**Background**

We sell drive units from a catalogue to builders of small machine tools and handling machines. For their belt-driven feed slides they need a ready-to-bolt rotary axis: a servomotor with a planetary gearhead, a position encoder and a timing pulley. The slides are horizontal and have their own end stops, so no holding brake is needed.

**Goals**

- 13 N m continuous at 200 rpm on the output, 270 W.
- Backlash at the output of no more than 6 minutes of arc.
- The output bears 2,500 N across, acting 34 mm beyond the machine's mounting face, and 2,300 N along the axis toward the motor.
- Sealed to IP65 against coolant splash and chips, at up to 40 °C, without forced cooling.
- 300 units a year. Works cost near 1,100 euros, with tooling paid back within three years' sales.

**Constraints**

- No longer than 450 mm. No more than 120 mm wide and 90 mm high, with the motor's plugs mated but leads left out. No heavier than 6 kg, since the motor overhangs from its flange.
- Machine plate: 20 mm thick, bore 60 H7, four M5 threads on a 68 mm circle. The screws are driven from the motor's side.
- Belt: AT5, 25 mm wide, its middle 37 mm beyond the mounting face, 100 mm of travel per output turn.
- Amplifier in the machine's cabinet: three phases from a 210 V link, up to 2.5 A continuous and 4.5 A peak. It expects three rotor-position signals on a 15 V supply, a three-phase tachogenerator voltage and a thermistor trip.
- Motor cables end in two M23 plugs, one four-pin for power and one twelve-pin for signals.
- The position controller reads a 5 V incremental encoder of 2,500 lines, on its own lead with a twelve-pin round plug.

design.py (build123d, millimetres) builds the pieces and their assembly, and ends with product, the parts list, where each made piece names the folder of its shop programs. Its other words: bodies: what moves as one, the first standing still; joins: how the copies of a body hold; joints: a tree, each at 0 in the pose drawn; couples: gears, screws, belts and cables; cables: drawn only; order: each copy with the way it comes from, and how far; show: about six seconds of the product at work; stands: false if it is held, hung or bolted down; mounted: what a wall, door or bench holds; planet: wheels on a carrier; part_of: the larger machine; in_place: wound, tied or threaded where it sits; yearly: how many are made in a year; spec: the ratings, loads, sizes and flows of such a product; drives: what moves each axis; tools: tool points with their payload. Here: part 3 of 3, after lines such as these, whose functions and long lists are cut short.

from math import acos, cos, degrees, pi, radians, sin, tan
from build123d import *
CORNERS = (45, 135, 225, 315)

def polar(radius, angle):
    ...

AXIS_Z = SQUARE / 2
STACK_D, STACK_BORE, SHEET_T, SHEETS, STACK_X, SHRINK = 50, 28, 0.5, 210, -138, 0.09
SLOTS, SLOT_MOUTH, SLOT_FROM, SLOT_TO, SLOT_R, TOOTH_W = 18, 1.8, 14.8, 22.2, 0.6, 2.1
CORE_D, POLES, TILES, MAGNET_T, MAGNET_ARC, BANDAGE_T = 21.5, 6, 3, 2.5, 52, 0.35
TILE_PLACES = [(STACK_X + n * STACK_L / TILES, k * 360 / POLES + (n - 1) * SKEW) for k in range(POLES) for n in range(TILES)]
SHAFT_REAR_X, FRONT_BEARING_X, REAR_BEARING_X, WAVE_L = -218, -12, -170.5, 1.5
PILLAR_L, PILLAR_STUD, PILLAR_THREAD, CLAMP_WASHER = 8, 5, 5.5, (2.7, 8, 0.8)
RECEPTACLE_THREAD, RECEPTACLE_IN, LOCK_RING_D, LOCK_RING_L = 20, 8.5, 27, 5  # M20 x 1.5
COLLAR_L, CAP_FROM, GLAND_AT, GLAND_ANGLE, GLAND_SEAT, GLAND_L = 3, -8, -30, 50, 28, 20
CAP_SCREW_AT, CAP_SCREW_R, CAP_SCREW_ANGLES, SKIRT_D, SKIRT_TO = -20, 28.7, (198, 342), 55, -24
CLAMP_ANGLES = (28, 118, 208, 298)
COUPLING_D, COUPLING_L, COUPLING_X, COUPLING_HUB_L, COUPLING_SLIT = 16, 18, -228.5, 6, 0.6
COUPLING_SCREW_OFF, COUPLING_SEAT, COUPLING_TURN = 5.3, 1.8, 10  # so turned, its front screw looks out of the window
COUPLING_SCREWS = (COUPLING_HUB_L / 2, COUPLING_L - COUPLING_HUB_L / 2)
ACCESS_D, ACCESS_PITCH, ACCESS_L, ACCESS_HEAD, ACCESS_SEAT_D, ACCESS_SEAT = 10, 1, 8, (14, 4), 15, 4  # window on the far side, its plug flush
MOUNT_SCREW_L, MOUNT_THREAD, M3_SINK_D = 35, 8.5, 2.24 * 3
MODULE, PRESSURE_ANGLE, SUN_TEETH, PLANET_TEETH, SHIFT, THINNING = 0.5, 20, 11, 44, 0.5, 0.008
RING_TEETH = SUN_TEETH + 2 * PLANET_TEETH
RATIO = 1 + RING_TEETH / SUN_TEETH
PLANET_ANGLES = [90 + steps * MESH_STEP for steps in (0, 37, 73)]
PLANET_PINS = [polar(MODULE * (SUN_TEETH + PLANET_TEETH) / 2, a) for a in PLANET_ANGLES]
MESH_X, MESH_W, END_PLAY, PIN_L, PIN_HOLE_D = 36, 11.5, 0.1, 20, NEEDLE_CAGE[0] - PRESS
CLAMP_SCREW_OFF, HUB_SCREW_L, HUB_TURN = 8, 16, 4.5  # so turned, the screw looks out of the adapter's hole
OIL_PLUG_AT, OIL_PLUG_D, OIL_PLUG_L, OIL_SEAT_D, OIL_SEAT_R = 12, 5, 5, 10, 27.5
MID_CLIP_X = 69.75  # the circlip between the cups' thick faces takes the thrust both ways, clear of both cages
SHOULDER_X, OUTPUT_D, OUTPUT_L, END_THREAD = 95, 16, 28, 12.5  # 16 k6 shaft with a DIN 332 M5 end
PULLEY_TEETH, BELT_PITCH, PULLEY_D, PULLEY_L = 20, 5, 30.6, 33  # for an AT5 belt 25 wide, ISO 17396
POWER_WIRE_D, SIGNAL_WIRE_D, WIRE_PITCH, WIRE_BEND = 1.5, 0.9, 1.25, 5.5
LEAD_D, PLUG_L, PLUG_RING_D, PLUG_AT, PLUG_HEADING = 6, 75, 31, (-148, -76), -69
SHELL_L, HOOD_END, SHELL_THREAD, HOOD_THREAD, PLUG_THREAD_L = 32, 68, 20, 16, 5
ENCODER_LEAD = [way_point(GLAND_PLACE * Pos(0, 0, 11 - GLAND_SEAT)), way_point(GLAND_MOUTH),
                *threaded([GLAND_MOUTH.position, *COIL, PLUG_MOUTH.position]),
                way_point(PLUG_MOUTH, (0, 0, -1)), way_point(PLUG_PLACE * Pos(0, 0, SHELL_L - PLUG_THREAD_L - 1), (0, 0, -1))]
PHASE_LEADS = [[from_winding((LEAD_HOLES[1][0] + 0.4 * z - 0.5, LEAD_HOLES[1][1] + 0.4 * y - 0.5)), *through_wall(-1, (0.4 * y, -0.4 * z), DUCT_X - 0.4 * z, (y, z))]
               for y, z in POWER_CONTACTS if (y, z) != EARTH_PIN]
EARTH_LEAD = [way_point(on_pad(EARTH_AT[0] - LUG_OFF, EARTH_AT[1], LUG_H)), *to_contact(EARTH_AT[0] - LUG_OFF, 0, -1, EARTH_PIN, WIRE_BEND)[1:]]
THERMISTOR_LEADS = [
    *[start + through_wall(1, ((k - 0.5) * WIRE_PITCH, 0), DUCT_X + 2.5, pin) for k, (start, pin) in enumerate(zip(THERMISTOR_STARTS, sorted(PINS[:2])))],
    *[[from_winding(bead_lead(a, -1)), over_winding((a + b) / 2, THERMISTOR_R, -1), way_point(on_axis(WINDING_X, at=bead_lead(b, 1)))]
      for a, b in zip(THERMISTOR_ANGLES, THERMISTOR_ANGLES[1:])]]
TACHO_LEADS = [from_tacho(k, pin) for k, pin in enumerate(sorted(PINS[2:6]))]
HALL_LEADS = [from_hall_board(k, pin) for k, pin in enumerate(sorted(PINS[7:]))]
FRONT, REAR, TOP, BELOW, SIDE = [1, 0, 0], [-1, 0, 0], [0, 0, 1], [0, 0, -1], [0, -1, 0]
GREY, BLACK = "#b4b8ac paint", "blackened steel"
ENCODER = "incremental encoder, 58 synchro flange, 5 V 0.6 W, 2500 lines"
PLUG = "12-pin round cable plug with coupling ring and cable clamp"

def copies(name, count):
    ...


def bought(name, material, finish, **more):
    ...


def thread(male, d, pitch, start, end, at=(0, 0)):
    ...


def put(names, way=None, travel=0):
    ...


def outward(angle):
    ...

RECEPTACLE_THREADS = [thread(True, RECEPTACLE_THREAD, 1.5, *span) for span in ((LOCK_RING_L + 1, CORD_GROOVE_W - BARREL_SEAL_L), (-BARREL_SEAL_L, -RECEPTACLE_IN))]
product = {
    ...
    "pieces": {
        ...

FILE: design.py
        "Hub screw": {"bought": f"ISO4762 M4x{HUB_SCREW_L}", "finish": BLACK},  # class 12.9 at 4.5 N m: the hub holds 11 N m
        "Block screw": {"bought": "ISO4762 M3x10"},
        "Clamp screw": {"bought": "ISO4762 M3x10", "finish": BLACK},
        "Earth screw": {"bought": "ISO4762 M3x6"},
        "Board screw": {"bought": "ISO4762 M2.5x6"},
        "Mount screw": {"bought": f"ISO10642 M3x{MOUNT_SCREW_L}"},
        "Cap screw": {"bought": "ISO10642 M3x6"},
        "End screw": {"bought": "ISO10642 M5x16"},  # with a locking patch
        "Coupling screw": {"bought": "ISO4762 M2x6"},
        "Hub nut": {"bought": "ISO4035 M8x0.75"},  # secured with locking varnish once the hub is phased
        "Board washer": {"bought": "ISO7089 M2.5"},
        "Access screw": bought("blanking screw ISO 9974-4 M10 x 1 with FKM sealing ring", "steel", "zinc steel",
                               threads=[thread(True, ACCESS_D, ACCESS_PITCH, 0, -ACCESS_L)]),
        "Clamp washer": bought("large washer DIN 9021 2.7 x 8 x 0.8", "steel", "zinc steel"),
        "Earth washer": {"bought": "DIN137 M3"},
        "Pillar": bought("hexagon spacer M2.5 x 8, male and female", "brass", "brass",
                         threads=[thread(True, 2.5, 0.45, 0, -PILLAR_STUD), thread(False, 2.5, 0.45, PILLAR_L, PILLAR_L - PILLAR_THREAD)]),
        "Key": bought("parallel key DIN 6885 A 5 x 5 x 22", "steel", "steel"),
        "Drive rivet": bought("round-head grooved pin ISO 8746 2 x 3", "steel", "zinc steel"),
        "Oil plug": bought("screw plug M5 with sealing ring", "steel", BLACK, threads=[thread(True, OIL_PLUG_D, 0.8, 0, -OIL_PLUG_L)]),
        "Hole plug": bought("flanged push-in sealing plug for a 6 hole", "TPE", "black plastic"),
        "Label": bought("self-adhesive foil label 40 x 11", "PET", "aluminium"),
        "Earth lug": bought("ring terminal M3 for 0.75 mm2", "copper", "zinc steel"),
        "Signal receptacle": bought("M23 receptacle shell for a front-loaded signal insert", "brass", "#3c4240 paint", threads=RECEPTACLE_THREADS),
        "Power receptacle": bought("M23 receptacle shell for a front-loaded power insert", "brass", "#3c4240 paint", threads=RECEPTACLE_THREADS),
        "Signal insert": bought("M23 connector insert, 12 crimp pins, 160 V 7 A", "PBT-GF30 V0", "black plastic", grams=6),
        "Power insert": bought("M23 connector insert, 3 crimp pins and earth, 400 V 20 A", "PBT-GF30 V0", "black plastic", grams=7),
        "Insert ring": bought("snap ring for a 16 bore", "spring steel", "stainless steel", flexible=True),
        "Lock ring": bought("round lock nut M20 x 1.5", "brass", GREY, threads=[thread(False, RECEPTACLE_THREAD, 1.5, LOCK_RING_L, 0)]),
        "Coupling": bought("metal bellows coupling 16 x 18 with clamp hubs, bores 6", "stainless steel", "stainless steel", grams=7,
                           threads=[{"male": False, "d": 2, "pitch": 0.4, "from": [-COUPLING_SLIT / 2, -COUPLING_SCREW_OFF, z],
                                     "to": [-COUPLING_HUB_L, -COUPLING_SCREW_OFF, z]} for z in COUPLING_SCREWS]),
        "Encoder flange": bought(ENCODER, "aluminium", "aluminium", grams=120,
                                 threads=[{"male": False, "d": 3, "pitch": 0.5, "from": [*polar(SKIRT_D / 2, a), CAP_SCREW_AT],
                                           "to": [*polar(SKIRT_D / 2 - 6, a), CAP_SCREW_AT]} for a in CAP_SCREW_ANGLES]),
        "Encoder shaft": bought(ENCODER, "stainless steel", "stainless steel", grams=14),
        "Encoder board": bought(ENCODER, "FR4", "green plastic", grams=10),
        "Encoder cap": bought(ENCODER, "aluminium", "black paint", grams=55,
                              threads=[{"male": False, "d": 12, "pitch": 1.5, "from": [*polar(GLAND_SEAT, GLAND_ANGLE), GLAND_AT],
                                        "to": [*polar(GLAND_SEAT - 4, GLAND_ANGLE), GLAND_AT]}]),
        "Gland": bought("cable gland M12 x 1.5, short thread", "PA6", "black plastic", threads=[thread(True, 12, 1.5, 0, -4)]),
        "Plug shell": bought(PLUG, "brass", "#c9c3a0 nickel", grams=40, threads=[thread(False, SHELL_THREAD, 1, SHELL_L, SHELL_L - PLUG_THREAD_L - 1)]),
        "Plug hood": bought(PLUG, "PA6", "#77797a plastic", grams=10,
                            threads=[thread(True, SHELL_THREAD, 1, SHELL_L, SHELL_L - PLUG_THREAD_L), thread(False, HOOD_THREAD, 1, HOOD_END, HOOD_END - PLUG_THREAD_L - 1)]),
        "Plug clamp": bought(PLUG, "brass", "#c9c3a0 nickel", grams=12, threads=[thread(True, HOOD_THREAD, 1, HOOD_END, HOOD_END - PLUG_THREAD_L)]),
        "Cable tie": bought("cable tie 3.6 x 150", "PA6", "#c8cdd2 plastic", flexible=True),
    },
    "bodies": {  # balls, rollers and needles go with one of their races
        "frame": [],
        "rotor": ["Motor shaft-1", *copies("Rotor magnet", POLES * TILES), *copies("Rotor end plate", 2), *copies("Rotor ring", 2),
                  "Rotor bandage-1", "Front bearing inner-1", "Rear bearing inner-1", "Shaft circlip 12-1", "Sensor hub-1",
                  "Tacho magnet-1", "Hall magnet-1", "Hub nut-1", "Coupling-1", *copies("Coupling screw", 2), "Encoder shaft-1",
                  "Clamping hub-1", "Hub screw-1", "Sun pinion-1", "Input bearing inner-1", "Shaft circlip 15-1"],
        "output": ["Carrier-1", *copies("Planet pin", 3), *copies("Thrust washer", 6), *copies("Output bearing cone", 2), "Shim-1",
                   "Shaft circlip 25-1", "Key-1", "Pulley-1", *copies("Pulley flange", 2), "End washer-1", "End screw-1"],
        **{f"planet {k}": [f"Planet gear-{k}", f"Needle cage-{k}"] for k in (1, 2, 3)},
    },
    "joins": [
        *[[sheet, "Motor body-1", "press"] for sheet in copies("Lamination", SHEETS)],  # the body is shrunk on hot
        *[[f"Lamination-{k}", f"Lamination-{k + 1}", "glue"] for k in range(1, SHEETS)],  # a film of epoxy, cured under pressure
        *[[strip, "Stator winding-1", "glue"] for strip in copies("Slot liner", SLOTS) + copies("Slot wedge", SLOTS) + copies("Thermistor", 3)],
        *[[tile, "Motor shaft-1", "glue"] for tile in copies("Rotor magnet", POLES * TILES)],
        *[[f"Rotor end plate-{k}", other, "press"] for k in (1, 2) for other in ("Motor shaft-1", f"Rotor ring-{k}")],  # shrunk on
        *[[liner, "Lamination-1", "glue"] for liner in copies("Slot liner", SLOTS)],  # the impregnating resin bonds them to every sheet
        *[["Rotor bandage-1", tile, "glue"] for tile in copies("Rotor magnet", POLES * TILES)],
        ["Front bearing inner-1", "Motor shaft-1", "press"], ["Rear bearing inner-1", "Motor shaft-1", "press"],
        ["Tacho magnet-1", "Sensor hub-1", "glue"], ["Hall magnet-1", "Sensor hub-1", "glue"],
        ["Coupling-1", "Motor shaft-1", "clamp"], ["Coupling-1", "Encoder shaft-1", "clamp"],
        *[[pin, "Motor body-1", "press"] for pin in copies("Drive rivet", 2)],
        ["Label-1", "Adapter plate-1", "glue"], ["Hole plug-1", "Adapter plate-1", "press"], ["Input seal-1", "Adapter plate-1", "press"],
        ["Clamping hub-1", "Motor shaft-1", "clamp"], ["Sun pinion-1", "Clamping hub-1", "press"], ["Input bearing inner-1", "Clamping hub-1", "press"],
        *[[part, "Carrier-1", "press"] for part in copies("Planet pin", 3) + copies("Output bearing cone", 2)],
        *[[part, "Gear housing-1", "press"] for part in copies("Output bearing cup", 2) + ["Output seal-1"]],
        *[["Pulley-1", flange, "stake"] for flange in copies("Pulley flange", 2)],
    ],
    "joints": [
        {"name": "output", "type": "hinge", "on": "frame", "moves": "output", "at": [MID_CLIP_X, 0, AXIS_Z], "axis": FRONT},
        {"name": "rotor", "type": "hinge", "on": "frame", "moves": "rotor", "at": [FRONT_BEARING_X, 0, AXIS_Z], "axis": FRONT},
        *[{"name": f"planet {k}", "type": "hinge", "on": "output", "moves": f"planet {k}", "at": [MESH_X + MESH_W / 2, y, AXIS_Z + z], "axis": FRONT}
          for k, (y, z) in enumerate(PLANET_PINS, 1)],
    ],
    "couples": [
        *[{"follows": f"planet {k}", "drive": "output", "ratio": -RING_TEETH / PLANET_TEETH, "planet": True,
           "between": [f"Planet gear-{k}", "Gear housing-1"]} for k in (1, 2, 3)],
        {"follows": "rotor", "drive": "output", "ratio": RATIO, "planet": True, "between": ["Sun pinion-1", "Planet gear-1"]},
    ],
    "drives": [{"joint": "output", "by": ["Stator winding-1", "Rotor magnet-1"], "rated": 13, "peak": 32, "speed": 1200, "brake": False}],
    # The peak is that of motor and gearhead; an AT5 belt on this pulley bears about 14 N m, and the amplifier's current limit is set to the belt.
    "tools": [{"on": "Pulley-1", "at": [SHOULDER_X + PULLEY_L / 2, -PULLEY_TEETH * BELT_PITCH / 2 / pi, AXIS_Z], "payload_kg": 83}],
    # All rails come from the servo amplifier in the machine's cabinet, which fuses them and whose stop circuit cuts the drive; no brake, no fan.
    # 210 V link, 1.9 A, 4.5 A peak: power receptacle, three phase leads of 0.5 mm2, winding in star; earth lead to the rear shield.
    # 15 V, 60 mA: signal receptacle, two supply and three signal leads, Hall board; they go to the amplifier's commutation inputs.
    # Tachogenerator: three phase leads and the star point to the speed input. Thermistor: three beads in series, two leads to the trip input.
    # 5 V, 120 mA: plug, screened twelve-core lead, encoder board; tracks A, B and index go to the position input.
    "cables": [  # the inner leads are drawn without the 50 of spare length that folds into the ducts
        {"d": LEAD_D, "finish": "black rubber", "through": ENCODER_LEAD},
        *[{"d": POWER_WIRE_D, "finish": f"{colour} plastic", "through": lead} for colour, lead in zip(("black", "brown", "grey"), PHASE_LEADS)],
        {"d": POWER_WIRE_D, "finish": "green plastic", "through": EARTH_LEAD},
        *[{"d": SIGNAL_WIRE_D, "finish": f"{colour} plastic", "through": lead}
          for colour, leads in (("blue", THERMISTOR_LEADS), ("white", TACHO_LEADS), ("red", HALL_LEADS)) for lead in leads],
    ],
    "order": [
        {"group": "stack", "steps": [  # on a mandrel, with a bar in the notches; it is baked into one block
            put("Lamination-1"), *[put(sheet, FRONT, 5) for sheet in copies("Lamination", SHEETS)[1:]]]},
        {"group": "stator", "steps": [
            put("@stack"), put(copies("Slot liner", SLOTS), FRONT, 115), {"put": ["Stator winding-1"], "in_place": "wound"},
            put(copies("Slot wedge", SLOTS), REAR, 125), put(copies("Thermistor", 3), REAR, 10)]},
        {"group": "rotor", "steps": [  # a jig spaces and staggers the tiles
            put("Motor shaft-1"),
            *[put(tile, outward(turn + MAGNET_ARC / 2), 20) for tile, (_, turn) in zip(copies("Rotor magnet", POLES * TILES), TILE_PLACES)],
            put("Rotor end plate-1", REAR, 90), put("Rotor end plate-2", FRONT, 60), {"put": ["Rotor bandage-1"], "in_place": "wound"},
            put("Rotor ring-1", REAR, 90), put("Rotor ring-2", FRONT, 60), put(["Rear bearing inner-1", "Rear bearing outer-1"], REAR, 60)]},
        {"group": "rear shield", "steps": [
            put("Rear shield-1"), put("Spigot O-ring-2", FRONT, 10), put("Spigot O-ring-3", REAR, 10), put("Wave spring-1", FRONT, 15),
            put(copies("Lead bush", 2), FRONT, 20)]},
        {"group": "front shield", "steps": [put("Front shield-1"), put("Spigot O-ring-1", REAR, 10), put("Pilot O-ring-1", FRONT, 10)]},
        {"group": "sensor rotor", "steps": [put("Sensor hub-1"), put("Tacho magnet-1", FRONT, 15), put("Hall magnet-1", REAR, 10)]},
        {"group": "signal receptacle", "steps": [put("Signal receptacle-1"), put("Lock ring-1", REAR, 20), put("Receptacle O-ring-1", REAR, 15)]},
        {"group": "power receptacle", "steps": [put("Power receptacle-1"), put("Lock ring-2", REAR, 20), put("Receptacle O-ring-2", REAR, 15)]},
        {"group": "connectors", "steps": [put("Connector block-1"), put("@signal receptacle", FRONT, 20), put("@power receptacle", FRONT, 20)]},
        {"group": "signal insert", "steps": [put("Signal insert-1"), put("Insert O-ring-1", FRONT, 20)]},
        {"group": "power insert", "steps": [put("Power insert-1"), put("Insert O-ring-2", FRONT, 20)]},
        {"group": "mount", "steps": [put("Encoder mount-1"), put("Spigot O-ring-4", FRONT, 10), put("Pilot O-ring-2", REAR, 10)]},
        {"group": "coupling", "steps": [put("Coupling-1"), put(copies("Coupling screw", 2), outward(COUPLING_TURN), 15)]},
        {"group": "encoder", "steps": [
            put(["Encoder flange-1", "Encoder shaft-1", "Encoder board-1", "Encoder cap-1"]),
            *[put(screw, outward(a), 15) for screw, a in zip(copies("Cap screw", 2), CAP_SCREW_ANGLES)],
            put("Gland-1", outward(GLAND_ANGLE), 15), put("@coupling", FRONT, 15)]},
        *[{"group": f"planet {k}", "steps": [put(f"Planet gear-{k}"), put(f"Needle cage-{k}", FRONT, 20)]} for k in (1, 2, 3)],
        # The carrier stands on its shaft. Each window takes its front washer, the planet on that, and the rear washer on top;
        # a tapered drift lines them up through the pin's hole, and the pin is pressed in before the next window is filled.
        {"group": "carrier", "steps": [
            put("Carrier-1"),
            *[step for k, a in enumerate(PLANET_ANGLES, 1) for step in (
                put(f"Thrust washer-{2 * k}", outward(a), 25), put(f"@planet {k}", outward(a), 25),
                put(f"Thrust washer-{2 * k - 1}", outward(a), 25), put(f"Planet pin-{k}", REAR, 30))],
            put("Output bearing cone-1", FRONT, 75)]},
        {"group": "sun", "steps": [put("Clamping hub-1"), put("Sun pinion-1", FRONT, 15), put("Hub screw-1", outward(180 + HUB_TURN), 30)]},
        {"group": "input", "steps": [
            put("Adapter plate-1"), put("Gear O-ring-1", FRONT, 20), put("Input seal-1", FRONT, 20),
            put(["Input bearing inner-1", "Input bearing outer-1"], FRONT, 20), put("Bore circlip 32-1", FRONT, 10),
            put("@sun", REAR, 55), put("Shaft circlip 15-1", FRONT, 30)]},
        {"group": "gearhead", "steps": [  # the planets are turned into mesh by hand, and the carrier propped from behind, before any press
            put("Gear housing-1"), put("@carrier", FRONT, 75), put("Output bearing cup-1", FRONT, 75), put("Bore circlip 52-1", FRONT, 60),
            put("Output bearing cup-2", FRONT, 60), put("Output bearing cone-2", FRONT, 60), put("Shim-1", FRONT, 45),
            put("Shaft circlip 25-1", FRONT, 45), put("Output seal-1", FRONT, 45),
            put("@input", REAR, 40), put(copies("Adapter screw", 4), REAR, 25), put("Oil plug-1", TOP, 20)]},
        {"group": "pulley", "steps": [put("Pulley-1"), put("Pulley flange-1", REAR, 10), put("Pulley flange-2", FRONT, 10)]},

        put("Motor body-1"), put("@stator", REAR, 160), put("@rear shield", REAR, 20), put("@rotor", FRONT, 220),
        put("@front shield", FRONT, 45), put(copies("Tie screw", 4), FRONT, 200),
        put(["Front bearing inner-1", "Front bearing outer-1"], FRONT, 40), put(["Bore circlip 28-1", "Shaft circlip 12-1"], FRONT, 30),
        put("Tacho stator-1", REAR, 50), put(copies("Clamp washer", 3), REAR, 40), put(copies("Pillar", 3), REAR, 45),
        # Phasing: direct current through two phases holds the rotor; the hub is turned until its notches lie level, and the nut tightened.
        # With the shaft driven, the tachogenerator's stator and then the Hall board are turned to the back EMF and clamped.
        put("@sensor rotor", REAR, 50), put("Hub nut-1", REAR, 30),
        # The Hall leads are laid through the window first; the board goes in with them in its notch, and is plugged from the open rear.
        put("Hall board-1", REAR, 30), put(copies("Board washer", 3), REAR, 30), put(copies("Board screw", 3), REAR, 35),
        put("Earth lug-1", SIDE, 15), put("Earth washer-1", SIDE, 15), put("Earth screw-1", SIDE, 20), put(copies("Gasket", 2), SIDE, 15),
        # The crimped leads are drawn out through the empty shells, latched into the inserts outside, and pushed back with them.
        put("@connectors", SIDE, 20), put(copies("Block screw", 4), SIDE, 45),
        put("@signal insert", FRONT, 40), put("@power insert", FRONT, 40), put(copies("Insert ring", 2), FRONT, 25),
        put("Feedback housing-1", REAR, 20), put("@mount", REAR, 15), put(copies("Mount screw", 4), REAR, 40),
        put("@encoder", REAR, 30), *[put(clamp, outward(a), 20) for clamp, a in zip(copies("Encoder clamp", 4), CLAMP_ANGLES)],
        put(copies("Clamp screw", 4), REAR, 50),
        put("Access screw-1", outward(0), 15),  # once the coupling's front screw has been tightened through the window
        put("@gearhead", FRONT, 30),
        *[{"put": [screw], "path": [[-25, 0, 0], [0, *polar(20, a)]]} for screw, a in zip(copies("Motor screw", 4), CORNERS)],
        put("Hole plug-1", SIDE, 15),  # once the hub screw has been tightened through its hole
        put("Key-1", TOP, 40), put("@pulley", FRONT, 35), put("End washer-1", FRONT, 10), put("End screw-1", FRONT, 25),
        put(["Rating plate-1", "Label-1"], TOP, 15), put(copies("Drive rivet", 2), TOP, 15),
        put(["Plug shell-1", "Plug hood-1", "Plug clamp-1"], SIDE, 20), {"put": ["Cable tie-1"], "in_place": "tied"},
    ],
    "show": [{"move": {"output": 360}, "seconds": 2.5}, {"move": {"output": 180}, "seconds": 1.5}, {"move": {"output": 0}, "seconds": 2}],
    "stands": False, "mounted": ["Gear housing-1"], "part_of": "belt-driven feed axis of a machine tool",
    "spec": {
        "size": [400, None, None],
        "grams": 4500,
        "volts": 210, "watts": 270, "ip": 65,
        "mates": [["Gear housing-1", "PCD 68"]],
        "loads": [{"on": "Pulley-1", "newtons": 2500, "way": BELOW, "at": [SHOULDER_X + OUTPUT_L / 2, 0, AXIS_Z]},
                  {"on": "Pulley-1", "newtons": 2300, "way": REAR}, {"joint": "output", "newton_metres": 13}],
    },
}
